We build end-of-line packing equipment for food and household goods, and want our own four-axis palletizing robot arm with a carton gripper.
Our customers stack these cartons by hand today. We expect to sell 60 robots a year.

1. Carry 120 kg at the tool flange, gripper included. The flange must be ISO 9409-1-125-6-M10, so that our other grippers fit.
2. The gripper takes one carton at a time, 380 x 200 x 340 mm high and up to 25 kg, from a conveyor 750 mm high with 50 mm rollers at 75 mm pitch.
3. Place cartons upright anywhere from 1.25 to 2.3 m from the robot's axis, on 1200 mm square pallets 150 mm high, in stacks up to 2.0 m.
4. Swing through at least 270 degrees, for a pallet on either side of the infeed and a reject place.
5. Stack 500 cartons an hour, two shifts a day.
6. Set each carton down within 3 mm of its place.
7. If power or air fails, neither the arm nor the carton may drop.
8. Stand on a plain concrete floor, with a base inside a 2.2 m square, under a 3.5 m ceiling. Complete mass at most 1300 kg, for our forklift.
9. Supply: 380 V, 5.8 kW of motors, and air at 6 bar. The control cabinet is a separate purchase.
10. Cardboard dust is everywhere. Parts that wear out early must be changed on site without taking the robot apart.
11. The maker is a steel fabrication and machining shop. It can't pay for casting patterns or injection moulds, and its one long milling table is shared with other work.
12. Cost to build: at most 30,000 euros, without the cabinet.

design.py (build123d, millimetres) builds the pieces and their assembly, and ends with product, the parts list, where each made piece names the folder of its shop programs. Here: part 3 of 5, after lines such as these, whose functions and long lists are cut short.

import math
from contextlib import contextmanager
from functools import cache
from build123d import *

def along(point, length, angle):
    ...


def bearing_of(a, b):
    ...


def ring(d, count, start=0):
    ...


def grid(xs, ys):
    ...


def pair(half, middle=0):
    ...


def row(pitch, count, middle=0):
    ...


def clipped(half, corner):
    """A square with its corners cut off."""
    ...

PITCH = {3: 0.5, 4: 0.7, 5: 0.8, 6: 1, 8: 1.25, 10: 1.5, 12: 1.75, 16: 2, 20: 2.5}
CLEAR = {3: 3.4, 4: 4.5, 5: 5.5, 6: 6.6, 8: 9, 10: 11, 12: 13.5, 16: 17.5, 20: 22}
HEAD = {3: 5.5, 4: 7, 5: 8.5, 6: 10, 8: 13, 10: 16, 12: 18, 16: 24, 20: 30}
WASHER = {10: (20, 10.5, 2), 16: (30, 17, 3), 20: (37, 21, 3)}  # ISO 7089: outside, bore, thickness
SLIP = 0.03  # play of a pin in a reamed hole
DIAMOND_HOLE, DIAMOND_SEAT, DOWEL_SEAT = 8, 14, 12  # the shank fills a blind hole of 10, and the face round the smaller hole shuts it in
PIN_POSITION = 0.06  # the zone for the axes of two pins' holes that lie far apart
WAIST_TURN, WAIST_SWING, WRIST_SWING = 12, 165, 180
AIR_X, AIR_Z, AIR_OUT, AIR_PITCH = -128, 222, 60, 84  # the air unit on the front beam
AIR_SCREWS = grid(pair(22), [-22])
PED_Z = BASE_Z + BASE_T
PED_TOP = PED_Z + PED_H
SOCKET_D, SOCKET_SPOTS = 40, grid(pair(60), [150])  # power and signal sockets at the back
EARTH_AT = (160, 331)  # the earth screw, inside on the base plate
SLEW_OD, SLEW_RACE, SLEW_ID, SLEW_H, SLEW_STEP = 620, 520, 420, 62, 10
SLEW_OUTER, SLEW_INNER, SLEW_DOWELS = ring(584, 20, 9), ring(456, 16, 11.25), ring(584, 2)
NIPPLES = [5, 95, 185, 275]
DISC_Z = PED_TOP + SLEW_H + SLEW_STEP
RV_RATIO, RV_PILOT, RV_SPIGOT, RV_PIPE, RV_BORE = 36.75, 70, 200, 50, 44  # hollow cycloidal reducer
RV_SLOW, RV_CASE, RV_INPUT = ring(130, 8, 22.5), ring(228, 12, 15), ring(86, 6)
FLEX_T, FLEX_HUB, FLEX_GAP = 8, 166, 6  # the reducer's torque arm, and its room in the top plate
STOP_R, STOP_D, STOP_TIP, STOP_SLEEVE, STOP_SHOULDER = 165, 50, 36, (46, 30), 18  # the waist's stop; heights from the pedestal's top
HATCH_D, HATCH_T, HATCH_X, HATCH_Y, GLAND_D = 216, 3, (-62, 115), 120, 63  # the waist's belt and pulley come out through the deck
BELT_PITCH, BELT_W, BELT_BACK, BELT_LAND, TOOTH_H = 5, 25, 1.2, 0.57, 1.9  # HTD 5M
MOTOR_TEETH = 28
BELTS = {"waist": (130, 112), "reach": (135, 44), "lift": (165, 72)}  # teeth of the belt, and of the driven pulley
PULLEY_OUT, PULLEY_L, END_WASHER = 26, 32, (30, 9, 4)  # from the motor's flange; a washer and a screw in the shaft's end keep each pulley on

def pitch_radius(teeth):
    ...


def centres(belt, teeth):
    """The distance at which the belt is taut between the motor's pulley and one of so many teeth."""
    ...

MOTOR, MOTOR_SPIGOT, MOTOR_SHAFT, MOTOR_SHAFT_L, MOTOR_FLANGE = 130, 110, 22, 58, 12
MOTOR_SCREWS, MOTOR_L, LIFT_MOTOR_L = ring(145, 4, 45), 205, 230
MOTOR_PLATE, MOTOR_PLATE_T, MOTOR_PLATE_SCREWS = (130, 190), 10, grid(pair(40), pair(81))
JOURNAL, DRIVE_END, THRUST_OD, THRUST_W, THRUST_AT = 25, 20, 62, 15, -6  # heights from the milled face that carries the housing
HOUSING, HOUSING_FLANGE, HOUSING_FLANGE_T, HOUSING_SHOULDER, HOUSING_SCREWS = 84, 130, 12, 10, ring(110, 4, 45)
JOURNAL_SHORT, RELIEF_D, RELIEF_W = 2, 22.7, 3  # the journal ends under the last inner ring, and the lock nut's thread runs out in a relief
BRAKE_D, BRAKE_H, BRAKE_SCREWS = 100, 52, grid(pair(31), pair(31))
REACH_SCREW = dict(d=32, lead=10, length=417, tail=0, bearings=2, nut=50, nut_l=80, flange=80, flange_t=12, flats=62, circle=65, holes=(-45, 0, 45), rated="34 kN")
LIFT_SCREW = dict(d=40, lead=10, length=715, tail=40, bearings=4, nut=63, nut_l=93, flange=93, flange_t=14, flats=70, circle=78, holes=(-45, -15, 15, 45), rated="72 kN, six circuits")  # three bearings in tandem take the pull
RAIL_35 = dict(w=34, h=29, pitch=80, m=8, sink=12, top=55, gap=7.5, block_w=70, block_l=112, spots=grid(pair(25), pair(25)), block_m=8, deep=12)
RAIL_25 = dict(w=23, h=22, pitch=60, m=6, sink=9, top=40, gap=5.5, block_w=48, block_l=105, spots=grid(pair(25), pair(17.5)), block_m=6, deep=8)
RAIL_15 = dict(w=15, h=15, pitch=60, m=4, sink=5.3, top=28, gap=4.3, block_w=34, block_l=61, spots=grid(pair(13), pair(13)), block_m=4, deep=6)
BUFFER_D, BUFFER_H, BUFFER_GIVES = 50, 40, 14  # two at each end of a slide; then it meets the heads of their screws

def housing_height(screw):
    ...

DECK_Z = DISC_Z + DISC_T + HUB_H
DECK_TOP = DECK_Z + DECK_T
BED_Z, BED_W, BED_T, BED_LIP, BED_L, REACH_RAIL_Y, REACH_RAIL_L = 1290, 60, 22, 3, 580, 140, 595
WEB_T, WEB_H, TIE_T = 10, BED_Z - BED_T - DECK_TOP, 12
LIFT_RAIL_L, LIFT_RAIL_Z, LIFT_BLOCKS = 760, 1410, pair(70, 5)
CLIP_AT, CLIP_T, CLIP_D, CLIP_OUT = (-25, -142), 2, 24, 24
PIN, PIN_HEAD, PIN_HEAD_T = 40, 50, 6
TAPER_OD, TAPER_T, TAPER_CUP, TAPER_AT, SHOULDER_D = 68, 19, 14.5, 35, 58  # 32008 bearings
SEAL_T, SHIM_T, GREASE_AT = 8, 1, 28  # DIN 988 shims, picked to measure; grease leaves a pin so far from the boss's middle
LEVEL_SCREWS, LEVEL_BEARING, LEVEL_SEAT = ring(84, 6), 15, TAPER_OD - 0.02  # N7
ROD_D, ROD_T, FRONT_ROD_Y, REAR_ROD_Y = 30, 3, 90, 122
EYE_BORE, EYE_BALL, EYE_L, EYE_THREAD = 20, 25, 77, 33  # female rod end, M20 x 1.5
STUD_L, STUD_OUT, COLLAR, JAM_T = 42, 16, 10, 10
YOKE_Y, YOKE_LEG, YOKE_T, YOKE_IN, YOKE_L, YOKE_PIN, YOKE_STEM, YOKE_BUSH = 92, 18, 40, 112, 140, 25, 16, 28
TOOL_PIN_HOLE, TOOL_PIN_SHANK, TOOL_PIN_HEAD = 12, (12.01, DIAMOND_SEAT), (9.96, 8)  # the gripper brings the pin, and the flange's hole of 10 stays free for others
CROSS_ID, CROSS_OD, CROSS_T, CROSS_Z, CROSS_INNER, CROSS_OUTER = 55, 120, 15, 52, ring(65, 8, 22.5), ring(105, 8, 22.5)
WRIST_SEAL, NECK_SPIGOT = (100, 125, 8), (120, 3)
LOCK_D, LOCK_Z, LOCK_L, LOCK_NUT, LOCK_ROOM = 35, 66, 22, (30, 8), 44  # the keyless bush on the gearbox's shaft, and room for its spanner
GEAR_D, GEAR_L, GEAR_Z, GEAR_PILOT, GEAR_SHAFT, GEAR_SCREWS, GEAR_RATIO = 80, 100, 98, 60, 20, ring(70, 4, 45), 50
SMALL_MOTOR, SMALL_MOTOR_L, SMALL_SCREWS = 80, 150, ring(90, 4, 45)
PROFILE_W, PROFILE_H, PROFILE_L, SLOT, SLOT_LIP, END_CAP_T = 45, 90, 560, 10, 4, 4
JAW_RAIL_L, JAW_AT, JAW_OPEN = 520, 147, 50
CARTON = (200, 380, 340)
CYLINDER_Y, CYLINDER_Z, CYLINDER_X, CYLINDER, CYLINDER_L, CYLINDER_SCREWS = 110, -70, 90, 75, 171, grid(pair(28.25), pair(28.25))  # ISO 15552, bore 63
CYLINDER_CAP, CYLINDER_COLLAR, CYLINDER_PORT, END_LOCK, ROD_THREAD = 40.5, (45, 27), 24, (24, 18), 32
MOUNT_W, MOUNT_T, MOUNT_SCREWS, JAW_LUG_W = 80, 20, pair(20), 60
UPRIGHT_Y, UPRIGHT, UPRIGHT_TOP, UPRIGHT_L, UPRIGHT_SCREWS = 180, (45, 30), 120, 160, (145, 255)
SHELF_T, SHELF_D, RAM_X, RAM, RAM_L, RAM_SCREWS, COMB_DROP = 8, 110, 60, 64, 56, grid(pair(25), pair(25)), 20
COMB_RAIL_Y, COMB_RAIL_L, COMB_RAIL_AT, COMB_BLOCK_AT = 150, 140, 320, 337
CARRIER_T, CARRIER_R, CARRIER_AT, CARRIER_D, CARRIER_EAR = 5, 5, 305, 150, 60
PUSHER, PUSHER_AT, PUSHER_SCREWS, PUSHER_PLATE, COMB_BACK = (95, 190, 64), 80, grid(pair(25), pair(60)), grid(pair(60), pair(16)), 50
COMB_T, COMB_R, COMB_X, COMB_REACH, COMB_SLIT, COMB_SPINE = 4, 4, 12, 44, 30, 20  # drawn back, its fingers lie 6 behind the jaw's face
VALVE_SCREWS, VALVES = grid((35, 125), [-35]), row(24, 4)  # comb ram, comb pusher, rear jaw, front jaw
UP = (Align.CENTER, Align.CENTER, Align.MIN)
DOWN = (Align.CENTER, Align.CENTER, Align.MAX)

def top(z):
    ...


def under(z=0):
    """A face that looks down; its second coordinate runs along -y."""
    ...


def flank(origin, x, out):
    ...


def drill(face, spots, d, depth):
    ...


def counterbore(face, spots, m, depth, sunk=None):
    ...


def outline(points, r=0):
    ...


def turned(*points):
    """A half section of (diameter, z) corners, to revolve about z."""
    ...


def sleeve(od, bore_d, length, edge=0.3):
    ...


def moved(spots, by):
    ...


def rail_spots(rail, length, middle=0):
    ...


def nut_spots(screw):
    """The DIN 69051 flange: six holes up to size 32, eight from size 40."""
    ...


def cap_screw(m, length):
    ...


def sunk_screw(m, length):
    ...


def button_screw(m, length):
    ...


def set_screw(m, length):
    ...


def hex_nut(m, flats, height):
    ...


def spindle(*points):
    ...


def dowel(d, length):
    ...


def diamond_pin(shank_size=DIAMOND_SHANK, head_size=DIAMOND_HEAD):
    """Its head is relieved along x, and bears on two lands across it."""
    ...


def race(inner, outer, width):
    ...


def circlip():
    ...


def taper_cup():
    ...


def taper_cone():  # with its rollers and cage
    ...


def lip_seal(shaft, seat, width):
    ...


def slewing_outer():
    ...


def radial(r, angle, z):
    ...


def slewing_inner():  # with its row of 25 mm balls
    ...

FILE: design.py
def grease_nipple():
    with BuildPart() as part:
        revolve(turned((0, -6), (10, -6), (10, 0), (11, 0), (11, 4), (4.5, 5), (4.5, 7), (6.5, 8.5), (5, 11), (0, 11)), Axis.Z)
    return part.part


@cache
def flush_nipple(m):
    with BuildPart() as part:
        revolve(turned((0, -5.5), (m, -5.5), (m, 3), (5, 3), (2, 1.5), (0, 1.5)), Axis.Z)
        with BuildSketch():
            RegularPolygon((m + 1) / 2, 6, major_radius=False)
            Circle(2.9, mode=Mode.SUBTRACT)
        extrude(amount=3)
    return part.part


@cache
def own_nipple():
    """The nipple that a ball carriage or a ball nut is sold with."""
    return spindle((0, 0), (7, 0), (7, 3), (4, 4), (4, 6), (6.5, 8), (5, 11), (0, 11))


RV_Z = PED_TOP + FLEX_T
RV_FLANGE, RV_FLANGE_T, RV_COLLAR = DISC_Z - RV_Z, 19, DECK_TOP + MOTOR_PLATE_T - PULLEY_OUT - PULLEY_L - RV_Z

def reducer_shaft():
    """The slow shaft, which the flex plate keeps from turning, with its pipe for the cables."""
    pipe = DECK_Z - RV_Z
    with BuildPart() as part:
        revolve(turned((RV_BORE + 4, -6), (RV_PILOT - 1, -6), (RV_PILOT - SLIP, -5), (RV_PILOT - SLIP, 0), (165, 0), (165, 70), (RV_PIPE, 70), (RV_PIPE, pipe), (RV_BORE + 2, pipe), (RV_BORE, pipe - 2), (RV_BORE, -3)), Axis.Z)
        drill(under(), RV_SLOW, 12, 26)
    return part.part


def reducer_case():
    with BuildPart() as part:
        revolve(turned((165.2, 4), (205, 4), (205, RV_FLANGE - RV_FLANGE_T), (250, RV_FLANGE - RV_FLANGE_T), (250, RV_FLANGE), (RV_SPIGOT - SLIP, RV_FLANGE), (RV_SPIGOT - SLIP, 104), (RV_SPIGOT - 2, 105), (70.1, 105), (70.1, 92), (165.2, 92)), Axis.Z)
        drill(top(RV_FLANGE), RV_CASE, 10, RV_FLANGE_T)
    return part.part


def reducer_input():
    with BuildPart() as part:
        revolve(turned((54, 70.5), (160, 70.5), (160, 91.5), (70, 91.5), (70, RV_COLLAR - 16), (100, RV_COLLAR - 16), (100, RV_COLLAR), (70, RV_COLLAR), (70, RV_COLLAR + 10), (54, RV_COLLAR + 10)), Axis.Z)
        drill(top(RV_COLLAR), RV_INPUT, 6, 16)
    return part.part


def key_bar(d, start, length, mode=Mode.SUBTRACT):
    """A 6 x 6 parallel key, DIN 6885, or its P9 keyway in a shaft of diameter d, toward +x."""
    with Locations((d / 2 - 3.5, 0, start)):
        Box(6, 6 if mode == Mode.ADD else 5.98, length, align=(Align.MIN, Align.CENTER, Align.MIN), mode=mode)


def shaft_key():
    with BuildPart() as key:
        key_bar(0, 0, 25, Mode.ADD)
    return key.part


def servo_case(size, length, spigot, screws, hole, flange, shaft):
    """Flange at z = 0, body below, with brake and encoder at its back and two sockets toward +y."""
    half = size / 2
    with BuildPart() as case:
        with BuildSketch():
            RectangleRounded(size, size, 0.05 * size)
        extrude(amount=-flange)
        extrude(outline(clipped(half, 0.31 * size), 3), 0.84 * length, dir=(0, 0, -1))
        Cylinder(0.36 * size, length, align=DOWN)
        Cylinder(spigot / 2 - SLIP / 2, 3, align=UP)
        drill(top(0), screws, hole, flange)
        for face, d in motor_sockets(size, length):
            with Locations(face):
                Cylinder(d / 2, half, align=DOWN)
        revolve(turned((0, 3), (shaft + 0.1, 3), (shaft + 0.1, -20), (0.5 * size + 1, -20), (0.5 * size + 1, -0.6 * length), (0, -0.6 * length)), Axis.Z, mode=Mode.SUBTRACT)
    return case.part


SOCKET_OUT, PLUG_L = 10, 26


def motor_sockets(size, length):
    """The faces and threads of a motor's keyed sockets: power with brake, and encoder."""
    return [(flank((0, size / 2 + SOCKET_OUT, -z * length), (1, 0, 0), (0, 1, 0)), d) for z, d in ((0.72, 23), (0.92, 17))]


END_TAP = 19  # M8, in the end of a shaft that carries a pulley


def servo_rotor(size, length, shaft, out, key_at):
    with BuildPart() as rotor:
        revolve(turned((0, out), (shaft - 1, out), (shaft, out - 0.5), (shaft, -20.1), (0.5 * size, -20.1), (0.5 * size, 0.1 - 0.6 * length), (0, 0.1 - 0.6 * length)), Axis.Z)
        key_bar(shaft, key_at, 25)
    return rotor.part


KEY_AT = PULLEY_OUT + 2


def big_motor(length):
    return servo_case(MOTOR, length, MOTOR_SPIGOT, MOTOR_SCREWS, CLEAR[8], MOTOR_FLANGE, MOTOR_SHAFT)


def big_rotor(length):
    with BuildPart() as rotor:
        add(servo_rotor(MOTOR, length, MOTOR_SHAFT, MOTOR_SHAFT_L, KEY_AT))
        drill(top(MOTOR_SHAFT_L), [(0, 0)], 8, END_TAP)
    return rotor.part


BRAKE_SOCKET = flank((-BRAKE_D / 2 - SOCKET_OUT, 0, 35), (0, 1, 0), (-1, 0, 0))


def brake_case():
    """Stands on z = 0, with its encoder on top."""
    with BuildPart() as case:
        revolve(turned((0, -3), (52 - SLIP, -3), (52 - SLIP, 0), (BRAKE_D, 0), (BRAKE_D, BRAKE_H), (72, BRAKE_H), (72, 68), (68, 70), (0, 70)), Axis.Z)
        with Locations(BRAKE_SOCKET):
            Cylinder(8.5, 2 * SOCKET_OUT, align=DOWN)
        revolve(turned((0, -3), (40.2, -3), (40.2, 8), (70, 8), (70, 16), (40.2, 16), (40.2, 45), (0, 45)), Axis.Z, mode=Mode.SUBTRACT)
        drill(top(BRAKE_H), BRAKE_SCREWS, CLEAR[5], BRAKE_H)
    return case.part


def brake_hub():  # with its friction disc
    with BuildPart() as hub:
        revolve(turned((DRIVE_END, 2), (40, 2), (40, 8.1), (69.8, 8.1), (69.8, 15.9), (40, 15.9), (40, 40), (DRIVE_END, 40)), Axis.Z)
        Box(DRIVE_END / 2 + 2.8, 6, 40, align=(Align.MIN, Align.CENTER, Align.MIN), mode=Mode.SUBTRACT)
    return hub.part


def pulley(teeth, bore_d, flanged=True):
    r, step = pitch_radius(teeth) - BELT_LAND - 0.05, math.degrees(1 / pitch_radius(teeth))
    groove = [(-1.75, 0), (-1.1, TOOTH_H + 0.2), (1.1, TOOTH_H + 0.2), (1.75, 0)]
    with BuildPart() as part:
        extrude(outline([along((0, 0), r - depth, (k * BELT_PITCH + u) * step) for k in range(teeth) for u, depth in groove]), PULLEY_L)
        if flanged:
            with Locations((0, 0, 0), (0, 0, PULLEY_L - 2)):
                Cylinder(r + 3.5, 2, align=UP)
            drill(top(PULLEY_L), [(0, 0)], bore_d, PULLEY_L)
            with Locations((bore_d / 2 - 3.5, 0, 0)):
                Box(6.3, 6, PULLEY_L, align=(Align.MIN, Align.CENTER, Align.MIN), mode=Mode.SUBTRACT)
            drill(radial(r, 90, PULLEY_L / 2), [(0, 0)], 5, r)
        else:
            drill(top(PULLEY_L), [(0, 0)], bore_d, PULLEY_L)
            drill(top(PULLEY_L), [(0, 0)], 2 * r - 25, PULLEY_L - 12)
            drill(top(12), RV_INPUT, CLEAR[6], 12)
    return part.part


def belt_run(belt, teeth):
    r1, r2, c = pitch_radius(MOTOR_TEETH), pitch_radius(teeth), centres(belt, teeth)
    a = math.asin((r1 - r2) / c)
    return r1, r2, c, a, c * math.cos(a)


def belt_phases(belt, teeth):
    """The angles at which the two pulleys have a groove under a tooth."""
    r1, r2, c, a, run = belt_run(belt, teeth)
    return math.degrees(math.pi / 2 - a), math.degrees(math.pi / 2 - a + run / r2)


def toothed_belt(belt, teeth):
    """Round the motor's pulley at the origin and the larger one on +x."""
    r1, r2, c, a, run = belt_run(belt, teeth)
    wrap = r2 * (math.pi - 2 * a)

    def at(s, h):
        s %= belt * BELT_PITCH
        if s < run:
            return (r1 + h) * math.sin(a) + s * math.cos(a), (r1 + h) * math.cos(a) - s * math.sin(a)
        if s < run + wrap:
            return along((c, 0), r2 + h, math.degrees(math.pi / 2 - a - (s - run) / r2))
        if s < 2 * run + wrap:
            return c + (r2 + h) * math.sin(a) - (s - run - wrap) * math.cos(a), -(r2 + h) * math.cos(a) - (s - run - wrap) * math.sin(a)
        return along((0, 0), r1 + h, math.degrees(a - math.pi / 2 - (s - 2 * run - wrap) / r1))

    tooth = [(-1.6, 0), (-0.9, TOOTH_H), (0.9, TOOTH_H), (1.6, 0)]
    with BuildPart() as part:
        with BuildSketch():
            with BuildLine():
                corners = [at(s, BELT_BACK) for s in (0, run, run + wrap, 2 * run + wrap)]
                Line(*corners[:2])
                ThreePointArc(corners[1], (c + r2 + BELT_BACK, 0), corners[2])
                Line(*corners[2:])
                ThreePointArc(corners[3], (-r1 - BELT_BACK, 0), corners[0])
            make_face()
            add(outline([at(k * BELT_PITCH + u, -BELT_LAND - depth) for k in range(belt) for u, depth in tooth]), mode=Mode.SUBTRACT)
        extrude(amount=BELT_W / 2, both=True)
    return part.part


def thread_from(screw):
    return housing_height(screw) + 2


BRAKE_KEY_AT = 27  # from the floating bearing's shoulder
JOURNAL_FROM = THRUST_AT + JOURNAL_SHORT


def ball_screw(screw):
    """z = 0 is the face that carries its bearing housing."""
    d, end, low, shoulder, start = screw["d"], screw["length"], -PULLEY_OUT - PULLEY_L, housing_height(screw) - HOUSING_SHOULDER, thread_from(screw)
    tip = end + 20 + screw["tail"]
    tail = [(DRIVE_END, end + 20), (DRIVE_END, tip - 0.5), (DRIVE_END - 1, tip)] if screw["tail"] else []
    with BuildPart() as part:
        revolve(turned((0, low), (DRIVE_END - 1, low), (DRIVE_END, low + 0.5), (DRIVE_END, -PULLEY_OUT), (JOURNAL, -PULLEY_OUT),
                       (JOURNAL, JOURNAL_FROM - RELIEF_W), (RELIEF_D, JOURNAL_FROM - RELIEF_W), (RELIEF_D, JOURNAL_FROM), (JOURNAL, JOURNAL_FROM), (JOURNAL, shoulder), (32, shoulder), (32, start), *[(d, start)][:d > 32], (d, end),
                       (JOURNAL, end), (JOURNAL, end + 15), (23.9, end + 15), (23.9, end + 16.3), (JOURNAL, end + 16.3), (JOURNAL, end + 19), (JOURNAL - 2, end + 20), *tail, (0, tip)), Axis.Z)
        key_bar(DRIVE_END, -KEY_AT - 25, 25)
        drill(under(low), [(0, 0)], 8, END_TAP)
        if tail:
            key_bar(DRIVE_END, end + BRAKE_KEY_AT, 25)
    return part.part


def ball_nut(screw):
    """Its flange lies above z = 0, its body below."""
    with BuildPart() as nut:
        with BuildSketch():
            Circle(screw["flange"] / 2)
            Rectangle(screw["flange"], screw["flats"], mode=Mode.INTERSECT)
        extrude(amount=screw["flange_t"])
        Cylinder((screw["nut"] - SLIP) / 2, screw["nut_l"] - screw["flange_t"], align=DOWN)
        Hole(screw["d"] / 2)
        drill(top(screw["flange_t"]), nut_spots(screw), CLEAR[8], screw["flange_t"])
        if screw is LIFT_SCREW:  # in the rim, between two holes
            with Locations(radial(screw["flange"] / 2 - 0.5, 180, screw["flange_t"] / 2)):
                add(flush_nipple(8))
        else:
            with Locations((*along((0, 0), screw["circle"] / 2, 202.5), screw["flange_t"])):
                add(own_nipple())
    return nut.part


def rail_section(rail, play=0):
    w, n, h = rail["w"] / 2 + play, 0.37 * rail["w"] + play, rail["h"]
    half = [(w, 0), (w, 0.45 * h), (n, 0.58 * h), (n, 0.68 * h), (w, 0.8 * h), (w, h + play)]
    return Plane.YZ * outline(half + [(-y, z) for y, z in half[::-1]])


def guide_rail(rail, length):
    with BuildPart() as part:
        extrude(rail_section(rail), length / 2, both=True)
        drill(top(rail["h"]), rail_spots(rail, length), CLEAR[rail["m"]], rail["h"])
        drill(top(rail["h"]), rail_spots(rail, length), HEAD[rail["m"]] + 1, rail["sink"])
    return part.part


def guide_block(rail):
    high = rail["top"] - rail["gap"]
    with BuildPart() as block:
        with Locations((0, 0, rail["gap"])):
            Box(0.71 * rail["block_l"], rail["block_w"], high, align=UP)
            Box(rail["block_l"], 0.97 * rail["block_w"], 0.95 * high, align=UP)
        extrude(rail_section(rail, 0.05), rail["block_l"], both=True, mode=Mode.SUBTRACT)
        drill(top(rail["top"]), rail["spots"], rail["block_m"], rail["deep"])
        at_side = flank((0.43 * rail["block_l"], 0.485 * rail["block_w"], 0.6 * rail["top"]), (1, 0, 0), (0, 1, 0))
        with Locations(at_side if rail is RAIL_35 else flank((rail["block_l"] / 2, 0, rail["top"] - 6), (0, 1, 0), (1, 0, 0))):
            add(own_nipple())
    return block.part


BUFFER_CORE = BUFFER_H - BUFFER_GIVES - 12  # under the head of its M12 screw


def buffer():
    return spindle((13, 0), (BUFFER_D, 0), (BUFFER_D, BUFFER_H - 3), (BUFFER_D - 4, BUFFER_H), (20, BUFFER_H), (20, BUFFER_CORE), (13, BUFFER_CORE))


SENSOR_L = 65


def sensor():
    """Its face lies at z = 0 and looks along +z."""
    return spindle((0, 0), (12, 0), (12, -SENSOR_L), (0, -SENSOR_L))


def rod_eye():
    """The ball's centre is the origin, its bore lies along z and the shank along +x."""
    with BuildPart() as eye:
        Cylinder(25, 18)
        with Locations(Plane.YZ):
            with Locations((0, 0, 20)):
                Cone(8, 14, 14, align=UP)
            with Locations((0, 0, 34)):
                Cylinder(14, EYE_L - 44, align=UP)
            with Locations((0, 0, EYE_L)):
                Cylinder(17, 10, align=DOWN)
        Sphere(17.5, mode=Mode.SUBTRACT)
        drill(Plane.YZ.offset(EYE_L), [(0, 0)], 20, EYE_THREAD)
    return eye.part


def rod_ball():
    with BuildPart() as ball:
        Sphere(17.42)
        Box(40, 40, EYE_BALL, mode=Mode.INTERSECT)
        Hole(EYE_BORE / 2)
    return ball.part


def yoke_bush():
    """Its flange lies above z = 0."""
    return spindle((YOKE_PIN, -15), (YOKE_BUSH + 0.04, -15), (YOKE_BUSH + 0.04, 0), (35, 0), (35, 1.5), (YOKE_PIN, 1.5))


def cross_outer():
    with BuildPart() as part:
        revolve(turned((90, 0), (CROSS_OD, 0), (CROSS_OD, CROSS_T), (90, CROSS_T), (90, 12), (94, 7.5), (90, 3)), Axis.Z)
        counterbore(under(), CROSS_OUTER, 5, CROSS_T, 5.5)
    return part.part


def cross_inner():
    with BuildPart() as part:
        revolve(turned((CROSS_ID, 0), (89.8, 0), (89.8, 3), (93.8, 7.5), (89.8, 12), (89.8, CROSS_T), (CROSS_ID, CROSS_T)), Axis.Z)
        drill(top(CROSS_T), CROSS_INNER, 5, CROSS_T)
    return part.part


def gear_case():
    """Stands on z = 0, shaft downward."""
    with BuildPart() as case:
        Cylinder(GEAR_D / 2, GEAR_L, align=UP)
        with BuildSketch(top(GEAR_L)):
            RectangleRounded(SMALL_MOTOR, SMALL_MOTOR, 4)
        extrude(amount=-30)
        Cylinder((GEAR_PILOT - SLIP) / 2, 3, align=DOWN)
        revolve(turned((0, -3), (GEAR_SHAFT + 0.1, -3), (GEAR_SHAFT + 0.1, 20), (56, 20), (56, 62.05), (36.1, 62.05), (36.1, GEAR_L - 4), (70, GEAR_L - 4), (70, GEAR_L), (0, GEAR_L)), Axis.Z, mode=Mode.SUBTRACT)
        drill(under(), GEAR_SCREWS, 6, 14)
        drill(top(GEAR_L), SMALL_SCREWS, 5, 14)
    return case.part


def gear_output():
    return spindle((0, -40), (GEAR_SHAFT - 1, -40), (GEAR_SHAFT, -39.5), (GEAR_SHAFT, 20.05), (55.8, 20.05), (55.8, 58), (0, 58))


def locking_bush():
    """Its nut lies under z = 0."""
    with BuildPart() as bush:
        Cylinder(LOCK_D / 2, LOCK_L, align=UP)
        with BuildSketch():
            RegularPolygon(LOCK_NUT[0] / 2, 6, major_radius=False)
        extrude(amount=-LOCK_NUT[1])
        Hole(GEAR_SHAFT / 2)
    return bush.part


def gear_input():
    with BuildPart() as hub:
        revolve(turned((0, 58.05), (55.8, 58.05), (55.8, 62), (36, 62), (36, GEAR_L - 5), (19, GEAR_L - 5), (19, 63), (0, 63)), Axis.Z)
        with Locations((0, 0, 63)):
            Box(12.3, 6, GEAR_L, align=(Align.MIN, Align.CENTER, Align.MIN), mode=Mode.SUBTRACT)
    return hub.part


def slot_nut(m):
    with BuildPart() as nut:
        extrude(Plane.YZ * outline([(-4.8, -1), (-4.8, -SLOT_LIP), (-9.6, -SLOT_LIP), (-9.6, -9.8), (-5.8, -14), (5.8, -14), (9.6, -9.8), (9.6, -SLOT_LIP), (4.8, -SLOT_LIP), (4.8, -1)]), 10, both=True)
        Hole(m / 2)
    return nut.part


PIPE_THREADS = {"G1/8": (9.73, 0.907, 6), "G3/8": (16.66, 1.337, 8)}  # ISO 228: diameter, pitch, length
FITTINGS = {  # thread, tube, hexagon, height
    "Tube fitting": ("G1/8", 6, 13, 19), "Cylinder fitting": ("G3/8", 6, 20, 19), "Supply fitting": ("G1/8", 8, 14, 21),
    "Outlet fitting": ("G3/8", 8, 20, 21), "Inlet fitting": ("G3/8", 10, 20, 24),
}
AIR_PORTS = {  # of each unit: face, places and fitting
    "Jaw cylinder": [(flank((CYLINDER / 2, 0, 0), (0, 0, -1), (1, 0, 0)), grid((CYLINDER_PORT, CYLINDER_L - CYLINDER_PORT), [0]), "Cylinder fitting")],
    "Comb ram": [(flank((0, RAM / 2, 0), (0, 0, -1), (0, 1, 0)), grid((12, RAM_L - 12), [0]), "Tube fitting")],
    "Comb pusher": [(flank((0, PUSHER[1] / 2, 0), (1, 0, 0), (0, 1, 0)), grid((22, 72), [0]), "Tube fitting")],
    "Valve island": [(flank((0, 25, 0), (1, 0, 0), (0, 1, 0)), grid(VALVES, (-31, -10)), "Tube fitting"), (flank((0, -25, 0), (1, 0, 0), (0, -1, 0)), [(40, 20)], "Supply fitting")],
    "Air unit": [(flank((s * (AIR_PITCH / 2 + 28), -AIR_OUT, 0), (0, 1, 0), (s, 0, 0)), [(0, 0)], name) for s, name in ((-1, "Inlet fitting"), (1, "Outlet fitting"))],
}
VALVE_SOCKET = flank((-18, -25 - SOCKET_OUT, 20), (1, 0, 0), (0, -1, 0))
VALVE_INPUTS, INPUT_SPOTS = flank((-63, 0, 0), (0, 0, 1), (-1, 0, 0)), grid((10, 30), row(12, 4))
PISTON_L = 12
PISTONS = {"Jaw cylinder": (54.5, JAW_OPEN), "Comb ram": (14, COMB_DROP), "Comb pusher": (14, COMB_BACK)}  # from the front face to the piston with its rod out, and the stroke
SWITCH_L, SWITCH_H, SWITCH_SCREW_AT, SWITCH_LIP, SWITCH_SLOT = 28, 8, -10, 1.5, 4.5  # a cylinder's position switch, and the depth of its T-slot
SWITCH_SLOTS = {  # the side of the barrel that has them, with x from the front face backward, and their places
    "Jaw cylinder": (flank((0, 2 - CYLINDER / 2, 0), (0, 0, -1), (0, -1, 0)), pair(14)),
    "Comb ram": (flank((RAM / 2, 0, 0), (0, 0, -1), (1, 0, 0)), pair(8)),
    "Comb pusher": (flank((0, 0, -PUSHER[2] / 2), (1, 0, 0), (0, 0, -1)), pair(6)),
}


def switch_section(play=0):
    """Across the slot, with the barrel's face at 0."""
    low = -SWITCH_SLOT + 0.2 - play
    half = [(3.05 + play, low), (3.05 + play, -SWITCH_LIP), (2.3 + play, -SWITCH_LIP), (2.3 + play, low + SWITCH_H)]
    return Plane.YZ * outline(half + [(-y, z) for y, z in half[::-1]])


def cylinder_switch():
    """Its middle is its switching point, and its cable leaves toward +x."""
    with BuildPart() as switch:
        extrude(switch_section(), SWITCH_L / 2, both=True)
        drill(top(SWITCH_H / 2), [(SWITCH_SCREW_AT, 0)], 3, SWITCH_H + 1)
    return switch.part


def air_ports(unit):
    for face, spots, fitting in AIR_PORTS[unit]:
        d, _, length = PIPE_THREADS[FITTINGS[fitting][0]]
        drill(face, spots, d, length + 0.8)
    if unit in SWITCH_SLOTS:
        face, places = SWITCH_SLOTS[unit]
        for y in places:
            extrude(Location(face) * Pos(0, y, 0) * switch_section(0.2), CYLINDER_L, both=True, mode=Mode.SUBTRACT)


def push_in_fitting(size, tube, flats, high):
    """Seats on z = 0."""
    d, _, length = PIPE_THREADS[size]
    with BuildPart() as fitting:
        revolve(turned((0, -length), (d, -length), (d, 0), (tube + 5.8, 0), (tube + 5.8, high - 2.5), (tube + 4, high - 2.5), (tube + 4, high), (0, high)), Axis.Z)
        extrude(outline(ring(flats / math.cos(math.pi / 6), 6)), 5)
        Hole(0.375 * tube)
        drill(top(high), [(0, 0)], tube + 0.2, high - 2)
    return fitting.part


def cylinder_room(bore_d, rod, front, stroke):
    back = -front - stroke - PISTON_L
    revolve(turned((0, 40), (rod + 0.1, 40), (rod + 0.1, -front), (bore_d, -front), (bore_d, back), (0, back)), Axis.Z, mode=Mode.SUBTRACT)


def jaw_cylinder():
    """Front face on z = 0, rod along +z. The lock on its rear cap catches the piston when the rod is right in, and the air that drives it out frees it."""
    with BuildPart() as body:
        extrude(outline(clipped(CYLINDER / 2 - 2, 9)), CYLINDER_L, dir=(0, 0, -1))
        with Locations((0, 0, 0), (0, 0, CYLINDER_CAP - CYLINDER_L)):
            Box(CYLINDER, CYLINDER, CYLINDER_CAP, align=DOWN)
        Cylinder(CYLINDER_COLLAR[0] / 2 - 0.05, CYLINDER_COLLAR[1], align=UP)
        with Locations(flank((0, CYLINDER / 2, CYLINDER_CAP / 2 - CYLINDER_L), (1, 0, 0), (0, 1, 0))):
            Cylinder(END_LOCK[0] / 2, END_LOCK[1], align=UP)
        cylinder_room(63, 20, *PISTONS["Jaw cylinder"])
        drill(top(0), CYLINDER_SCREWS, 8, 17)
        air_ports("Jaw cylinder")
    return body.part


JAW_ROD = JAW_AT - MOUNT_T - CYLINDER_X


def jaw_rod():
    back, tip = -sum(PISTONS["Jaw cylinder"]), JAW_ROD + ROD_THREAD
    return spindle((0, back - PISTON_L), (62.9, back - PISTON_L), (62.9, back), (20, back), (20, JAW_ROD), (16, JAW_ROD), (16, tip), (0, tip))


def ram_body():
    with BuildPart() as body:
        extrude(outline(clipped(RAM / 2, 3)), RAM_L, dir=(0, 0, -1))
        cylinder_room(50, 20, *PISTONS["Comb ram"])
        drill(top(0), RAM_SCREWS, 6, 14)
        air_ports("Comb ram")
    return body.part


RAM_ROD = CARRIER_AT - UPRIGHT_TOP + SHELF_T


def ram_rod():
    back = -sum(PISTONS["Comb ram"])
    with BuildPart() as rod:
        revolve(turned((0, back - PISTON_L), (49.9, back - PISTON_L), (49.9, back), (20, back), (20, RAM_ROD), (0, RAM_ROD)), Axis.Z)
        drill(top(RAM_ROD), [(0, 0)], 10, 20)
    return rod.part


PUSHER_OUT, PUSHER_FRONT = PUSHER_AT - COMB_X, PISTONS["Comb pusher"][0]


def pusher_body():
    """A guided cylinder: front on x = 0, pushing along -x; z = 0 is its axis, and its riser lies above."""
    length, width, high = PUSHER
    with BuildPart() as body:
        with Locations((0, 0, -high / 2)):
            Box(length, width, high + 22, align=(Align.MIN, Align.CENTER, Align.MIN))
        front = flank((0, 0, 0), (0, 1, 0), (-1, 0, 0))
        drill(front, grid(pair(68), [0]), 20.1, length)
        drill(front, [(0, 0)], 16.1, PUSHER_FRONT)
        drill(front.offset(-PUSHER_FRONT), [(0, 0)], 40, COMB_BACK + PISTON_L)
        drill(Plane.YZ.offset(length), [(0, 0)], 46, 2)  # the bore's cover, and the spare mounting holes
        drill(Plane.YZ.offset(length), grid(pair(42), pair(22)), 7, 12)
        drill(top(high / 2 + 22), moved(PUSHER_SCREWS, (length / 2, 0)), 6, 14)
        air_ports("Comb pusher")
    return body.part


def pusher_slide():
    with BuildPart() as slide:
        with Locations((-PUSHER_OUT, 0, 0)):
            Box(14, PUSHER[1] - 4, 50, align=(Align.MIN, Align.CENTER, Align.CENTER))
        with Locations(Plane.YZ.offset(14 - PUSHER_OUT)):
            with Locations(*grid(pair(68), [0])):
                Cylinder(10, PUSHER_OUT + 60, align=UP)
            Cylinder(8, PUSHER_OUT, align=UP)
        with Locations(Plane.YZ.offset(PUSHER_FRONT)):
            Cylinder(19.95, PISTON_L, align=UP)
        drill(flank((-PUSHER_OUT, 0, 0), (0, 1, 0), (-1, 0, 0)), PUSHER_PLATE, 6, 14)
    return slide.part


def valve_island():
    """Four valves on a manifold; its back lies on z = 0."""
    with BuildPart() as island:
        Box(110, 50, 41, align=UP)
        with Locations(*grid(VALVES, [0])):
            Box(20, 46, 70, align=UP)
        with Locations(VALVE_SOCKET):
            Cylinder(8.5, SOCKET_OUT, align=DOWN)
        with Locations(VALVE_INPUTS), Locations(*INPUT_SPOTS):
            Cylinder(4, 8, align=DOWN)
        air_ports("Valve island")
        drill(under(), grid(pair(45), [0]), 5, 12)
    return island.part


def carton():
    with BuildPart() as box:
        Box(*CARTON, align=UP)
        fillet(box.edges(), 3)
    return box.part


def air_unit():
    """Filter regulator and lubricator; the foot of its bracket lies on y = 0."""
    with BuildPart() as unit:
        with Locations((0, 0, -5)):
            Box(64, 3, 54, align=(Align.CENTER, Align.MAX, Align.CENTER))
        Box(14, AIR_OUT, 26, align=(Align.CENTER, Align.MAX, Align.CENTER))
        with Locations((0, -AIR_OUT, 0)):
            Box(AIR_PITCH, 24, 24)
            with Locations(*grid(pair(AIR_PITCH / 2), [0])):
                Box(56, 54, 48)
                with Locations((0, 0, -24)):
                    Cylinder(20, 10, align=UP, mode=Mode.SUBTRACT)
            with Locations((-AIR_PITCH / 2, 0, 24)):
                Cylinder(22, 18, align=UP)
                Cone(15, 13, 48, align=UP)
            with Locations((AIR_PITCH / 2, 0, 24)):  # the drip dome on its collar, and the filler plug
                Cylinder(13, 8, align=UP)
                Cylinder(8, 22, align=UP)
                with Locations((19, 14, 0)):
                    Cylinder(6, 6, align=UP)
        drill(flank((0, -3, 0), (1, 0, 0), (0, -1, 0)), AIR_SCREWS, CLEAR[6], 3)
        drill(flank((-AIR_PITCH / 2, -AIR_OUT - 27, 0), (1, 0, 0), (0, -1, 0)), [(0, 0)], 10, 9)
        air_ports("Air unit")
    return unit.part


def air_bowl():
    with BuildPart() as bowl:
        revolve(turned((0, -112), (8, -112), (8, -102), (38, -100), (50, -90), (50, 0), (40, 0), (40, 9), (34, 9), (34, -88), (0, -92)), Axis.Z)
        with PolarLocations(25, 4, 45), Locations((0, 0, -28), (0, 0, -66)):
            Box(5, 7, 26, mode=Mode.SUBTRACT)
    return bowl.part


def air_gauge():
    with BuildPart() as gauge:
        revolve(turned((0, -8), (10, -8), (10, 0), (14, 0), (14, 8), (42, 8), (42, 28), (38, 28), (38, 26), (0, 26)), Axis.Z)
        with Locations(Pos(0, 0, 26) * Rot(0, 0, 55)):  # its needle
            Cylinder(2.5, 1.5, align=UP)
            with Locations((5, 0, 0)):
                Box(22, 1.5, 1, align=UP)
    return gauge.part


def panel_socket():
    return spindle((0, -22), (SOCKET_D, -22), (SOCKET_D, 0), (54, 0), (54, 4), (44, 4), (44, 24), (36, 24), (36, 8), (0, 8))


BUNDLE_AT = 29


def cable_tie():
    """Round a rod at the origin and the bundle beside it."""
    with BuildPart() as tie:
        with BuildSketch():
            with Locations((BUNDLE_AT / 2, 0)):
                SlotCenterToCenter(BUNDLE_AT, ROD_D + 2.4)
                SlotCenterToCenter(BUNDLE_AT, ROD_D, mode=Mode.SUBTRACT)
        extrude(amount=2.4, both=True)
        with Locations((BUNDLE_AT / 2, ROD_D / 2 + 1, 0)):
            Box(6, 5, 7, align=(Align.CENTER, Align.MIN, Align.CENTER))
    return tie.part


def bundle_tie():
    with BuildPart() as tie:
        Cylinder(11.4, 4.8)
        Hole(10.2)
        with Locations((11, 0, 0)):
            Box(5, 6, 7, align=(Align.MIN, Align.CENTER, Align.CENTER))
    return tie.part


def cable_clip():
    """Its foot lies on z = 0, its loop beside it toward -y."""
    with BuildPart() as clip:
        with BuildSketch(Plane.YZ):
            with Locations((8, 0)):
                Rectangle(CLIP_OUT + 8, CLIP_T, align=(Align.MAX, Align.MIN))
            with Locations((-CLIP_OUT, CLIP_D / 2 + 2 * CLIP_T)):
                Circle(CLIP_D / 2 + 1.8 * CLIP_T)
                Circle(CLIP_D / 2, mode=Mode.SUBTRACT)
        extrude(amount=8, both=True)
        drill(top(CLIP_T), [(0, 0)], CLEAR[6], CLIP_T)
    return clip.part


def motor_plug(m):
    """Its coupling nut goes over the socket, whose face lies at z = 0."""
    return spindle((m, -7), (m + 4, -7), (m + 4, 7), (m - 1, 8), (m - 1, 19), (m - 7, PLUG_L), (0, PLUG_L), (0, 0), (m, 0))


COUPLER_OUT, COUPLER_IN, COUPLER_NUT = 13, WEB_T + 15, 5


def coupler(m, passage=0):
    """Through a wall, with its collar on z = 0; for air it has a push-in end at each side."""
    with BuildPart() as part:
        revolve(turned((0, -COUPLER_IN), (m, -COUPLER_IN), (m, 0), (m + 7, 0), (m + 7, 3), (m, 3), (m, COUPLER_OUT), (0, COUPLER_OUT)), Axis.Z)
        if passage:
            Hole(passage / 2)
    return part.part


def harness_gland():  # its rubber insert, which grips each line, is left out
    return spindle((RV_BORE, -14), (GLAND_D, -14), (GLAND_D, 0), (74, 0), (74, 6), (68, 6), (68, 17), (58, 20), (RV_BORE, 20))


LUG_PALM, LUG_L, WASHER_T = 1.7, 18, 0.7


def earth_lug():
    with BuildPart() as lug:
        with BuildSketch(), Locations((4, 0)):
            SlotCenterToCenter(8, 10)
        extrude(amount=LUG_PALM)
        with Locations(Plane.YZ.offset(LUG_L)), Locations((0, 2.75)):
            Cylinder(2.7, 8, align=DOWN)
        drill(top(LUG_PALM), [(0, 0)], 6.4, LUG_PALM)
    return lug.part


def standoff():
    with BuildPart() as post:
        extrude(outline(ring(6.3, 6)), 10)
        Cylinder(1.5, 6, align=DOWN)
        drill(top(10), [(0, 0)], 3, 7)
    return post.part


# ================================================================ what is made, and what is bought
YELLOW, ORANGE, BLACK = "#ffd60a paint", "#ff8424 plastic", "black paint"
S235, S355, DC01, C45, CRMO, INOX = "mild steel S235", "structural steel S355", "steel DC01", "steel C45", "alloy steel 42CrMo4", "stainless steel 304"
AL, AL_SHEET, AL_PROFILE = "aluminium 6061-T6", "aluminium 5052-H32", "aluminium 6063-T6"
MADE = {
    (S235, BLACK): "Inner beam, Air beam, Outer beam, End beam, Frame post, Frame foot, Sole plate, Frame pad",
    (S235, YELLOW): "Base plate, Pedestal wall, Top plate, Stop cheek, Stop block, Turntable, Turntable hub, Deck, Side web, Coupler web, Rail bed, Front plate, End lug, Column tie, Column brace, Column gusset, Column, Rail pad, Column cap, "
                    "Sensor tab, Steady shelf, Long outrigger, Short outrigger, Reach carriage, Rod horn, Rear rod, Front rod, Rod stud, Level cover, Elbow cap, Screw steady, Lift stop",
    (DC01, YELLOW): "Panel, Socket panel, Belt hatch",
    (S355, YELLOW): "Level plate, End plate, Lift carriage",
    (S355, "blackened steel"): "Stop bar",
    (S235, "blackened steel"): "Motor plate, Lift motor plate, Zone cam, Harness bracket",
    (C45, "blackened steel"): "Reach bearing housing, Lift bearing housing, Bearing cover, Reach nut block, Lift nut block, Foot lug, Pin cap, Seal spacer, Preload sleeve, Elbow spacer, Rod spacer",
    (CRMO, "blackened steel"): "Pivot pin, Elbow pin, Foot pin, Rod pin, Middle rod pin, Long rod pin, Yoke pin, Stop dog, Flex plate",
    (C45, YELLOW): "Wrist flange",
    (AL, YELLOW): "Front arm tube, Rear arm tube, Tube plug, Elbow fork, Arm fork, Heel cheek, Pivot boss, Link side, Lift tongue, Level hub, "
                  "Long rod spacer, Yoke, Left wrist side, Right wrist side, Wrist floor, Wrist front, Wrist neck, Tool disc",
    (AL_SHEET, YELLOW): "Forearm side, Forearm back, Forearm belly",
    (AL, "anodised aluminium"): "Shell hanger, Cylinder mount, Jaw lug, Jaw upright, Rear jaw, Ram shelf",
    (AL, "dark grey paint"): "Clamp plate, Jaw beam, Jaw gusset, Front jaw",
    (AL_PROFILE, "anodised aluminium"): "Clamp profile",
    (S235, "dark grey paint"): "Comb carrier",
    (INOX, "stainless steel"): "Comb",
    ("rubber NBR", "black rubber"): "Jaw pad",
    (S235, "#8a5a3c paint"): "Profile cap, Valve plate",
    ("ABS", ORANGE): "Left shell, Right shell",
    ("FR4", "green"): "Sensor board",
}
PIECES = {name: {"folder": name.lower().replace(" ", "_"), "material": material, "finish": finish} for (material, finish), names in MADE.items() for name in names.split(", ")}
BUILD = {name: globals()["make_" + entry["folder"]] for name, entry in PIECES.items()}


def thread(m, spots, start, end, male=False, pitch=None):
    return [{"male": male, "d": m, "pitch": pitch or PITCH[m], "from": [x, y, start], "to": [x, y, end]} for x, y in spots]


def thread_on(face, m, spots, depth, pitch=None, male=False):
    return [{"male": male, "d": m, "pitch": pitch or PITCH[m], "from": list(face.from_local_coords((*p, 0))), "to": list(face.from_local_coords((*p, -depth)))} for p in spots]


def socket_threads(size, length):
    return [t for face, d in motor_sockets(size, length) for t in thread_on(face, d, AXIS, 9, 1, True)]


def pulley_thread(teeth, bore_d):
    r = pitch_radius(teeth) - BELT_LAND - TOOTH_H
    return thread_on(radial(r, 90, PULLEY_L / 2), 5, AXIS, r - bore_d / 2)


def buy(name, sold_as, build, finish=None, grams=None, threads=None, **more):
    PIECES[name] = {key: value for key, value in dict(bought=sold_as, finish=finish, grams=grams, threads=threads, **more).items() if value}
    BUILD[name] = build


AXIS = [(0, 0)]
PIECES["Rod stud"]["threads"] = thread(20, AXIS, COLLAR + 4, COLLAR + STUD_L, True, 1.5)
PIECES["Yoke"]["threads"] = thread_on(Plane.YZ.offset(YOKE_L), 20, [(-FRONT_ROD_Y, 0)], 30, 1.5)

SLEWING = f"slewing ring, four-point ball, preloaded, sealed, 620 x 420 x 72, two H7 pin holes in each ring at position {PIN_POSITION}"
buy("Slewing outer ring", SLEWING, slewing_outer, "chrome", 38000, [t for a in NIPPLES for t in thread_on(radial(SLEW_OD / 2, a, SLEW_H / 2), 10, AXIS, 12, 1)], material="steel")
buy("Slewing inner ring", SLEWING, slewing_inner, "ground steel", 36000, thread_on(top(SLEW_H + SLEW_STEP), 12, SLEW_INNER, 30), material="steel")
buy("Grease nipple", "grease nipple M10 x 1", grease_nipple, "zinc steel", 6, thread(10, AXIS, 0, -6, True, 1))
buy("Lug nipple", "flush grease nipple M6, DIN 3405 A", lambda: flush_nipple(6), "zinc steel", 2, thread(6, AXIS, 0, -5.5, True))
buy("Pin nipple", "flush grease nipple M10 x 1, DIN 3405 A", lambda: flush_nipple(10), "zinc steel", 5, thread(10, AXIS, 0, -5.5, True, 1))
buy("Stop sleeve", "polyurethane sleeve 35 x 46 x 30, 90 Shore A", lambda: sleeve(STOP_SLEEVE[0], STOP_TIP - 1, STOP_SLEEVE[1]), "black rubber", 23, material="rubber")
CYCLOID = "hollow cycloidal reducer, size 120C, 36.75:1, 1176 N m rated, 2940 peak"
buy("Waist reducer shaft", CYCLOID, reducer_shaft, "blackened steel", 10000, thread_on(under(), 12, RV_SLOW, 26), material="steel")
buy("Waist reducer case", CYCLOID, reducer_case, "blackened steel", 8000, thread_on(top(RV_FLANGE), 10, RV_CASE, RV_FLANGE_T), material="steel")
buy("Waist reducer input", CYCLOID, reducer_input, "ground steel", 3000, thread_on(top(RV_COLLAR), 6, RV_INPUT, 16), material="steel")
SERVO = "AC servo motor {}, up to 4000 rpm, 380 V, with thermal protector, 24 V spring brake {} N m and absolute encoder"
for name, rating, brake, length, grams in (("Servo 1500", "1.5 kW 7.2 N m", 16, MOTOR_L, 9000), ("Servo 2000", "2 kW 9.6 N m", 16, LIFT_MOTOR_L, 10500)):
    buy(name + " stator", SERVO.format(rating, brake), lambda length=length: big_motor(length), "black paint", 0.75 * grams, socket_threads(MOTOR, length))
    buy(name + " rotor", SERVO.format(rating, brake), lambda length=length: big_rotor(length), "ground steel", 0.25 * grams, thread_on(top(MOTOR_SHAFT_L), 8, AXIS, END_TAP))

BRAKE = "spring-applied safety brake, size 100, 32 N m, 24 V 26 W, keyed bore 20, with incremental encoder"
buy("Lift brake", BRAKE, brake_case, "black paint", 2600, thread_on(BRAKE_SOCKET, 17, AXIS, 9, 1, True), material="steel")
buy("Lift brake hub", BRAKE, brake_hub, "ground steel", 400, material="steel")
buy("Servo 750 stator", SERVO.format("750 W 2.4 N m", 3.2), lambda: servo_case(SMALL_MOTOR, SMALL_MOTOR_L, 70, SMALL_SCREWS, CLEAR[5], 8, 19), "black paint", 2600, socket_threads(SMALL_MOTOR, SMALL_MOTOR_L))
buy("Servo 750 rotor", SERVO.format("750 W 2.4 N m", 3.2), lambda: servo_rotor(SMALL_MOTOR, SMALL_MOTOR_L, 19, 35, 8), "ground steel", 700)
buy("Power plug", "keyed plug M23, 8 poles, 630 V 30 A", lambda: motor_plug(23), "nickel", 45, thread(23, AXIS, -7, 0, False, 1))
buy("Signal plug", "keyed plug M17, 12 poles", lambda: motor_plug(17), "nickel", 25, thread(17, AXIS, -7, 0, False, 1))
for kind, m, sold_as, passage, grams in (("Power", 23, "bulkhead coupler M23, 8 poles, 630 V 30 A", 0, 70), ("Signal", 17, "bulkhead coupler M17, 12 poles", 0, 40), ("Air", 16, "push-in bulkhead union M16 x 1, 8 mm tube, 10 bar", 8.2, 35)):
    buy(kind + " coupler", sold_as, lambda m=m, d=passage: coupler(m, d), "nickel", grams, thread(m, AXIS, 0, -COUPLER_IN, True, 1) + thread(m, AXIS, 3, COUPLER_OUT, True, 1)[:not passage], material="brass")
    buy(kind + " coupler nut", f"lock nut M{m} x 1", lambda m=m: hex_nut(m, m + 5, COUPLER_NUT), "nickel", m // 2, thread(m, AXIS, 0, COUPLER_NUT, False, 1))
buy("Locking bush", "keyless clamp bush 20 x 35, slit cones drawn by one nut, 290 N m", locking_bush, "bright steel", 130, material="steel")
PLANETARY = "planetary gearbox, size 80, 50:1, smooth shaft, 110 N m rated, 176 peak"
buy("Wrist reducer case", PLANETARY, gear_case, "blackened steel", 1700, thread_on(under(), 6, GEAR_SCREWS, 14) + thread_on(top(GEAR_L), 5, SMALL_SCREWS, 14), material="steel")
buy("Wrist reducer output", PLANETARY, gear_output, "ground steel", 700, material="steel")
buy("Wrist reducer input", PLANETARY, gear_input, "ground steel", 200, material="steel")
CROSSED = "bolted crossed roller bearing 55 x 120 x 15, static 29.5 kN"
buy("Wrist bearing outer ring", CROSSED, cross_outer, "ground steel", 520, material="bearing steel")
buy("Wrist bearing inner ring", CROSSED, cross_inner, "ground steel", 480, thread_on(under(), 5, CROSS_INNER, CROSS_T), material="bearing steel")
buy("Wrist seal", "shaft seal 100 x 125 x 8, NBR", lambda: lip_seal(*WRIST_SEAL), "black rubber", 35, material="rubber NBR")
buy("Pivot seal", "shaft seal 50 x 68 x 8, NBR", lambda: lip_seal(PIN_HEAD, TAPER_OD, SEAL_T), "black rubber", 14, material="rubber NBR")
buy("Taper cup", "taper roller bearing 32008, 40 x 68 x 19", taper_cup, "ground steel", 89, material="bearing steel")
buy("Taper cone", "taper roller bearing 32008, 40 x 68 x 19", taper_cone, "ground steel", 181, material="bearing steel")
for name, sold_as, d, od, width, grams in (("Level", "ball bearing 6008-2RS C3, 40 x 68 x 15", PIN, TAPER_OD, LEVEL_BEARING, 190), ("Thrust", "angular contact ball screw bearing 25TAC62, sealed, 25 x 62 x 15", JOURNAL, THRUST_OD, THRUST_W, 250), ("Floating", "ball bearing 6205-2RS, 25 x 52 x 15", JOURNAL, 52, 15, 130)):
    buy(name + " bearing inner ring", sold_as, lambda d=d, od=od, w=width: race(d, (2 * d + od) / 3, w), "ground steel", 0.35 * grams, material="bearing steel")
    buy(name + " bearing outer ring", sold_as, lambda d=d, od=od, w=width: race((2 * d + od) / 3 + 0.1, od, w), "ground steel", 0.65 * grams, material="bearing steel")
for name, screw, grams in (("Reach", REACH_SCREW, (2600, 900)), ("Lift", LIFT_SCREW, (6300, 1600))):
    sold_as = f"ball screw and nut {screw['d']} x {screw['lead']}, thread {screw['length'] - thread_from(screw)} long, {screw['rated']}, with wipers and grease nipple"
    buy(name + " screw", sold_as, lambda s=screw: ball_screw(s), "bright steel", grams[0], thread(screw["d"], AXIS, thread_from(screw), screw["length"], True, screw["lead"]) + thread(JOURNAL, AXIS, -PULLEY_OUT, JOURNAL_FROM - RELIEF_W, True, 1.5)
        + thread_on(under(-PULLEY_OUT - PULLEY_L), 8, AXIS, END_TAP), material="bearing steel")
    buy(name + " nut", sold_as, lambda s=screw: ball_nut(s), "grey steel", grams[1], thread(screw["d"], AXIS, screw["flange_t"] - screw["nut_l"], screw["flange_t"], False, screw["lead"]), material="bearing steel")
buy("Bearing lock nut", "precision lock nut M25 x 1.5", lambda: spindle((JOURNAL, 0), (34, 0), (34, 2), (38, 2), (38, 12), (JOURNAL, 12)), "blackened steel", 55, thread(JOURNAL, AXIS, 0, 12, False, 1.5))
buy("Circlip", "external circlip 25 x 1.2", circlip, "blackened steel", 2, material="spring steel", flexible=True)
buy("Shaft key", "parallel key 6 x 6 x 25", shaft_key, "bright steel", 7)
buy("End washer", "shaft end washer 30 x 9 x 4", lambda: sleeve(*END_WASHER), "blackened steel", 20, material="steel")
buy("Shim", "shim ring DIN 988, 40 x 50 x 1", lambda: sleeve(PIN_HEAD, PIN, SHIM_T, 0), "bright steel", 6, material="steel")
for m in WASHER:
    buy(f"Washer M{m}", f"ISO7089 M{m}", lambda m=m: sleeve(*WASHER[m], 0))
buy("Set screw", "ISO4026 M5x8", lambda: set_screw(5, 8), "blackened steel")
buy("Motor pulley", "timing pulley HTD 5M, 28 teeth, 25 mm belt, bore 22, keyway", lambda: pulley(MOTOR_TEETH, MOTOR_SHAFT), "blackened steel", 260, pulley_thread(MOTOR_TEETH, MOTOR_SHAFT), material="steel")
for axis, (belt, teeth) in BELTS.items():
    sold_as = f"timing pulley HTD 5M, {teeth} teeth, 25 mm belt, bore "
    if axis == "waist":
        buy("Waist pulley", sold_as + "70", lambda t=teeth: pulley(t, 70, False), "aluminium", 1000, material="aluminium")
    else:
        buy(axis.title() + " pulley", sold_as + "20, keyway", lambda t=teeth: pulley(t, DRIVE_END), "aluminium", round(0.16 * teeth**2), pulley_thread(teeth, DRIVE_END), material="aluminium")
    buy(axis.title() + " belt", f"timing belt HTD 5M, high power, 25 wide, endless, {belt * BELT_PITCH} long", lambda b=belt, t=teeth: toothed_belt(b, t), "black rubber", 0.5 * belt, material="rubber", flexible=True)
for name, rail, size, length, grams in (("Reach", RAIL_35, 35, REACH_RAIL_L, (6.3, 1450)), ("Lift", RAIL_35, 35, LIFT_RAIL_L, (6.3, 1450)), ("Jaw", RAIL_25, 25, JAW_RAIL_L, (3.2, 690)), ("Comb", RAIL_15, 15, COMB_RAIL_L, (1.45, 180))):
    buy(name + " rail", f"profile rail {size}, {length} long", lambda r=rail, n=length: guide_rail(r, n), "ground steel", round(grams[0] * length), material="bearing steel")
    buy(name + " block", f"ball carriage for profile rail {size}, with scrapers and grease nipple", lambda r=rail: guide_block(r), "grey steel", grams[1], thread_on(top(rail["top"]), rail["block_m"], rail["spots"], rail["deep"]), material="bearing steel")
buy("Buffer", "polyurethane buffer 50 x 40, 90 Shore A, with steel core and striking ring, for M12", buffer, "black rubber", 130, material="rubber")
buy("Sensor", "inductive sensor M12 x 1, range 10 mm, 24 V, normally closed", sensor, "nickel", 25, thread(12, AXIS, 0, -SENSOR_L, True, 1))
buy("Sensor nut", "ISO4035 M12x1", lambda: hex_nut(12, 18, 6))
buy("Dowel", "ISO2338 10x24", lambda: dowel(10, 24))
buy("Diamond pin", "diamond locating pin, hardened, shank 10 m6 x 14, head 7.96 x 8", diamond_pin, "ground steel", 11, material="steel")
buy("Tool pin", "diamond locating pin, hardened, shank 12 m6 x 14, head 9.96 x 8", lambda: diamond_pin(TOOL_PIN_SHANK, TOOL_PIN_HEAD), "ground steel", 15, material="steel")
ROD_END = "rod end M20 x 1.5, female, bore 20"
buy("Rod end", ROD_END, rod_eye, "zinc steel", 330, thread_on(Plane.YZ.offset(EYE_L), 20, AXIS, EYE_THREAD, 1.5))
buy("Rod end ball", ROD_END, rod_ball, "chrome", 94, material="bearing steel")
buy("Jam nut", "ISO4035 M20x1.5", lambda: hex_nut(20, 30, JAM_T))
buy("Rod pin nut", "ISO4035 M16", lambda: hex_nut(16, 24, 8))
buy("Yoke bush", "flanged composite bush 25 x 28 x 16.5, flange 35", yoke_bush, "bronze", 20, material="bronze")
buy("Cable clip", "rubber-lined cable clip 24, for M6", cable_clip, "zinc steel", 18)
buy("Cable tie", "cable tie 4.8 x 250", cable_tie, "white plastic", 2, material="PA6", flexible=True)
buy("Bundle tie", "cable tie 4.8 x 120", bundle_tie, "white plastic", 1, material="PA6", flexible=True)
for m in (6, 8):
    buy(f"Slot nut M{m}", f"slot nut, slot 10, M{m}", lambda m=m: slot_nut(m), "zinc steel", 25, thread(m, AXIS, -1, -14))
CYLINDER_63 = "ISO 15552 air cylinder 63 x 50, cushioned, magnetic piston, 1870 N at 6 bar, with rear end lock that holds 2100 N"
buy("Jaw cylinder", CYLINDER_63, jaw_cylinder, "anodised aluminium", 1500, thread_on(top(0), 8, CYLINDER_SCREWS, 17), material="aluminium")
buy("Jaw cylinder rod", CYLINDER_63, jaw_rod, "chrome", 550, thread(16, AXIS, JAW_ROD, JAW_ROD + ROD_THREAD, True, 1.5), material="steel")
buy("Jaw rod nut", "ISO4035 M16x1.5", lambda: hex_nut(16, 24, 8))
buy("Comb ram", "compact air cylinder 50 x 20, long rod, 1178 N at 6 bar", ram_body, "anodised aluminium", 420, thread_on(top(0), 6, RAM_SCREWS, 14), material="aluminium")
buy("Comb ram rod", "compact air cylinder 50 x 20, long rod, 1178 N at 6 bar", ram_rod, "chrome", 620, thread_on(top(RAM_ROD), 10, AXIS, 20), material="steel")
GUIDED = "guided air cylinder 40 x 50, 754 N at 6 bar"
buy("Comb pusher", GUIDED, pusher_body, "anodised aluminium", 2100, thread_on(top(PUSHER[2] / 2 + 22), 6, moved(PUSHER_SCREWS, (PUSHER[0] / 2, 0)), 14), material="aluminium")
buy("Comb pusher slide", GUIDED, pusher_slide, "chrome", 1300, thread_on(flank((-PUSHER_OUT, 0, 0), (0, 1, 0), (-1, 0, 0)), 6, PUSHER_PLATE, 14), material="steel")
buy("Cylinder switch", "magnetic cylinder switch for T-slot, 24 V, M8 lead", cylinder_switch, "black plastic", 10, thread(3, [(SWITCH_SCREW_AT, 0)], 0.2 - SWITCH_SLOT, 0.2 - SWITCH_SLOT + SWITCH_H))
buy("Switch screw", "ISO4026 M3x8", lambda: set_screw(3, SWITCH_H), "blackened steel")
buy("Valve island", "valve island G1/8 with bus node and eight inputs: four 5/2 double solenoid valves 24 V 3 W with exhaust throttles, one with a regulator, "
    "inlet check valve, pressure switch, hand dump valve, silencers", valve_island, "aluminium", 1000,
    thread_on(under(), 5, grid(pair(45), [0]), 12) + thread_on(VALVE_SOCKET, 17, AXIS, 9, 1, True))
buy("Carton", "carton 380 x 200 x 340", carton, "#dcb68c paint", 9000, material="card", prop=True)
buy("Air unit", "filter regulator and lubricator G3/8, with bracket", air_unit, "dark grey paint", 650, [t for x in pair(AIR_PITCH / 2) for t in thread(40, [(x, -AIR_OUT)], -24, -14, False, 1.5)] + thread_on(flank((-AIR_PITCH / 2, -AIR_OUT - 27, 0), (1, 0, 0), (0, -1, 0)), 10, AXIS, 9, 1))
for name, (size, tube, flats, high) in FITTINGS.items():
    d, pitch, length = PIPE_THREADS[size]
    buy(name, f"push-in pneumatic fitting {size}, {tube} mm tube, straight, 10 bar", lambda n=name: push_in_fitting(*FITTINGS[n]), "nickel", round(flats**2 / 11), thread(d, AXIS, 0, -length, True, pitch), material="brass")
for unit, ports in AIR_PORTS.items():
    for face, spots, fitting in ports:
        d, pitch, length = PIPE_THREADS[FITTINGS[fitting][0]]
        PIECES[unit]["threads"] += thread_on(face, d, spots, length + 0.8, pitch)
buy("Air bowl", "guarded bowl for the air unit", air_bowl, "white paint", 90, thread(40, AXIS, 0, 9, True, 1.5))
buy("Air gauge", "pressure gauge 40, 0 to 10 bar, back entry", air_gauge, "white paint", 60, thread(10, AXIS, 0, -8, True, 1))
buy("Power socket", "keyed panel socket M40, 24 poles, 600 V 20 A", panel_socket, "nickel", 180, thread(SOCKET_D, AXIS, 0, -22, True, 1.5))
buy("Signal socket", "keyed panel socket M40, 48 poles, 60 V", panel_socket, "nickel", 170, thread(SOCKET_D, AXIS, 0, -22, True, 1.5))
buy("Socket nut", "lock nut M40 x 1.5", lambda: hex_nut(SOCKET_D, 46, 5), "nickel", 25, thread(SOCKET_D, AXIS, 0, 5, False, 1.5))
buy("Harness gland", "split cable gland M63 x 1.5, with an insert for twelve lines", harness_gland, "black plastic", 110, thread(GLAND_D, AXIS, 0, -14, True, 1.5), material="PA6")
buy("Gland nut", "lock nut M63 x 1.5", lambda: hex_nut(GLAND_D, 70, 7), "nickel", 55, thread(GLAND_D, AXIS, 0, 7, False, 1.5))
buy("Earth lug", "bare ring terminal 6 mm2, M6", earth_lug, "tin", 2, material="copper")
buy("Toothed washer", "toothed lock washer DIN 6798 A, M6", lambda: sleeve(11, 6.4, WASHER_T, 0), "zinc steel", 0.4, material="spring steel")
buy("Standoff", "hexagon standoff M3 x 10, male and female", standoff, "brass", 2, thread(3, AXIS, 0, -6, True) + thread(3, AXIS, 10, 3))
STANDARDS = {"Screw": ("ISO4762", cap_screw), "Bright screw": ("ISO4762", cap_screw), "Sunk screw": ("ISO10642", sunk_screw), "Button screw": ("ISO7380", button_screw)}


@cache
def shape(name):
    return BUILD[name]()


# ================================================================ assembly, step by step
PLACES, BODIES, JOINS, ORDER = {}, {"base": []}, [], []
STEPS = [ORDER]
X, Y, Z = Vector(1, 0, 0), Vector(0, 1, 0), Vector(0, 0, 1)


def frame(origin, x=(1, 0, 0), z=(0, 0, 1)):
    return Location(Plane(origin, x, z))


def way_of(place, way=Z):
    return (place * Pos(way)).position - place.position


def step(copies, way=None, travel=None, **more):
    travel = way and (travel or 60)
    STEPS[-1].append({"put": copies, **({"from": [round(v, 5) for v in way]} if way else {}), **({"travel": travel} if travel else {}), **more})


def lay(name, body, *places):
    """Copies of a piece on a body; gives their names."""
    there = PLACES.setdefault(name, [])
    copies = [f"{name}-{len(there) + k + 1}" for k in range(len(places))]
    there += places
    BODIES.setdefault(body, []).extend(copies)
    return copies


def put(name, body, place, way=None, travel=None, **more):
    """One copy in a step of its own; way is taken in the copy's coordinates."""
    copies = lay(name, body, place)
    step(copies, way and way_of(place, way), travel, **more)
    return copies[0]


def put_all(name, body, place, spots, way=Z, travel=None, path=None):
    copies = lay(name, body, *[place * Pos(*p) for p in spots])
    if path:
        step(copies, path=path)
    else:
        step(copies, way_of(place, way), travel)
    return copies


def put_unit(parts, way=None, travel=None):
    """The parts of one bought unit, each (name, body, place)."""
    copies = [lay(*part)[0] for part in parts]
    step(copies, way and way_of(parts[0][2], way), travel)
    return copies


def screws(m, length, body, face, spots, kind="Screw", finish="blackened steel", travel=None, path=None):
    """Screws whose heads bear on the face."""
    name, (standard, build) = f"{kind} M{m}x{length}", STANDARDS[kind]
    buy(name, f"{standard} M{m}x{length}", lambda: build(m, length), finish)
    return put_all(name, body, Location(face) if isinstance(face, Plane) else face, spots, Z, travel or length + 2, path)


@contextmanager
def aside(name, way=None, travel=None, **more):
    """What is put inside is built aside first, and then put in as one."""
    group = {"group": name, "steps": []}
    STEPS[-1].append(group)
    STEPS.append(group["steps"])
    yield
    STEPS.pop()
    step(["@" + name], way, travel, **more)


def join(kind, copy, *others):
    JOINS.extend([copy, other, kind] for other in others)


def put_locators(holder, body, face, spots):
    """A dowel, pressed into the face, fixes the place. A diamond pin, relieved toward it and shorter, enters second and fixes only the angle."""
    first, second = spots
    join("press", holder, put("Dowel", body, face * Pos(*first, -DOWEL_SEAT), Z))
    join("press", holder, put("Diamond pin", body, face * Pos(*second, -DIAMOND_SEAT) * Rot(0, 0, bearing_of(first, second)), Z))


def lifted(place, z):
    return place * Pos(0, 0, z)


def flipped(place, z=0):
    return place * Pos(0, 0, z) * Rot(180, 0, 0)


def link(pin, angle=0):
    """A link's coordinates: x along it, z toward its left side."""
    return frame((pin[0], 0, pin[1]), (math.cos(math.radians(angle)), 0, math.sin(math.radians(angle))), (0, -1, 0))


def both_sides(place):
    return place, flipped(place)


GROUND = Rot(0, 0, -WAIST_TURN)
QUARTERS = [GROUND * Rot(0, 0, 90 * k) for k in range(4)]
EARTH = GROUND * Pos(*EARTH_AT, PED_Z) * Rot(0, 0, 180)
NAMED, TAILS, PLUGS, PORTS = {}, [], {}, {}
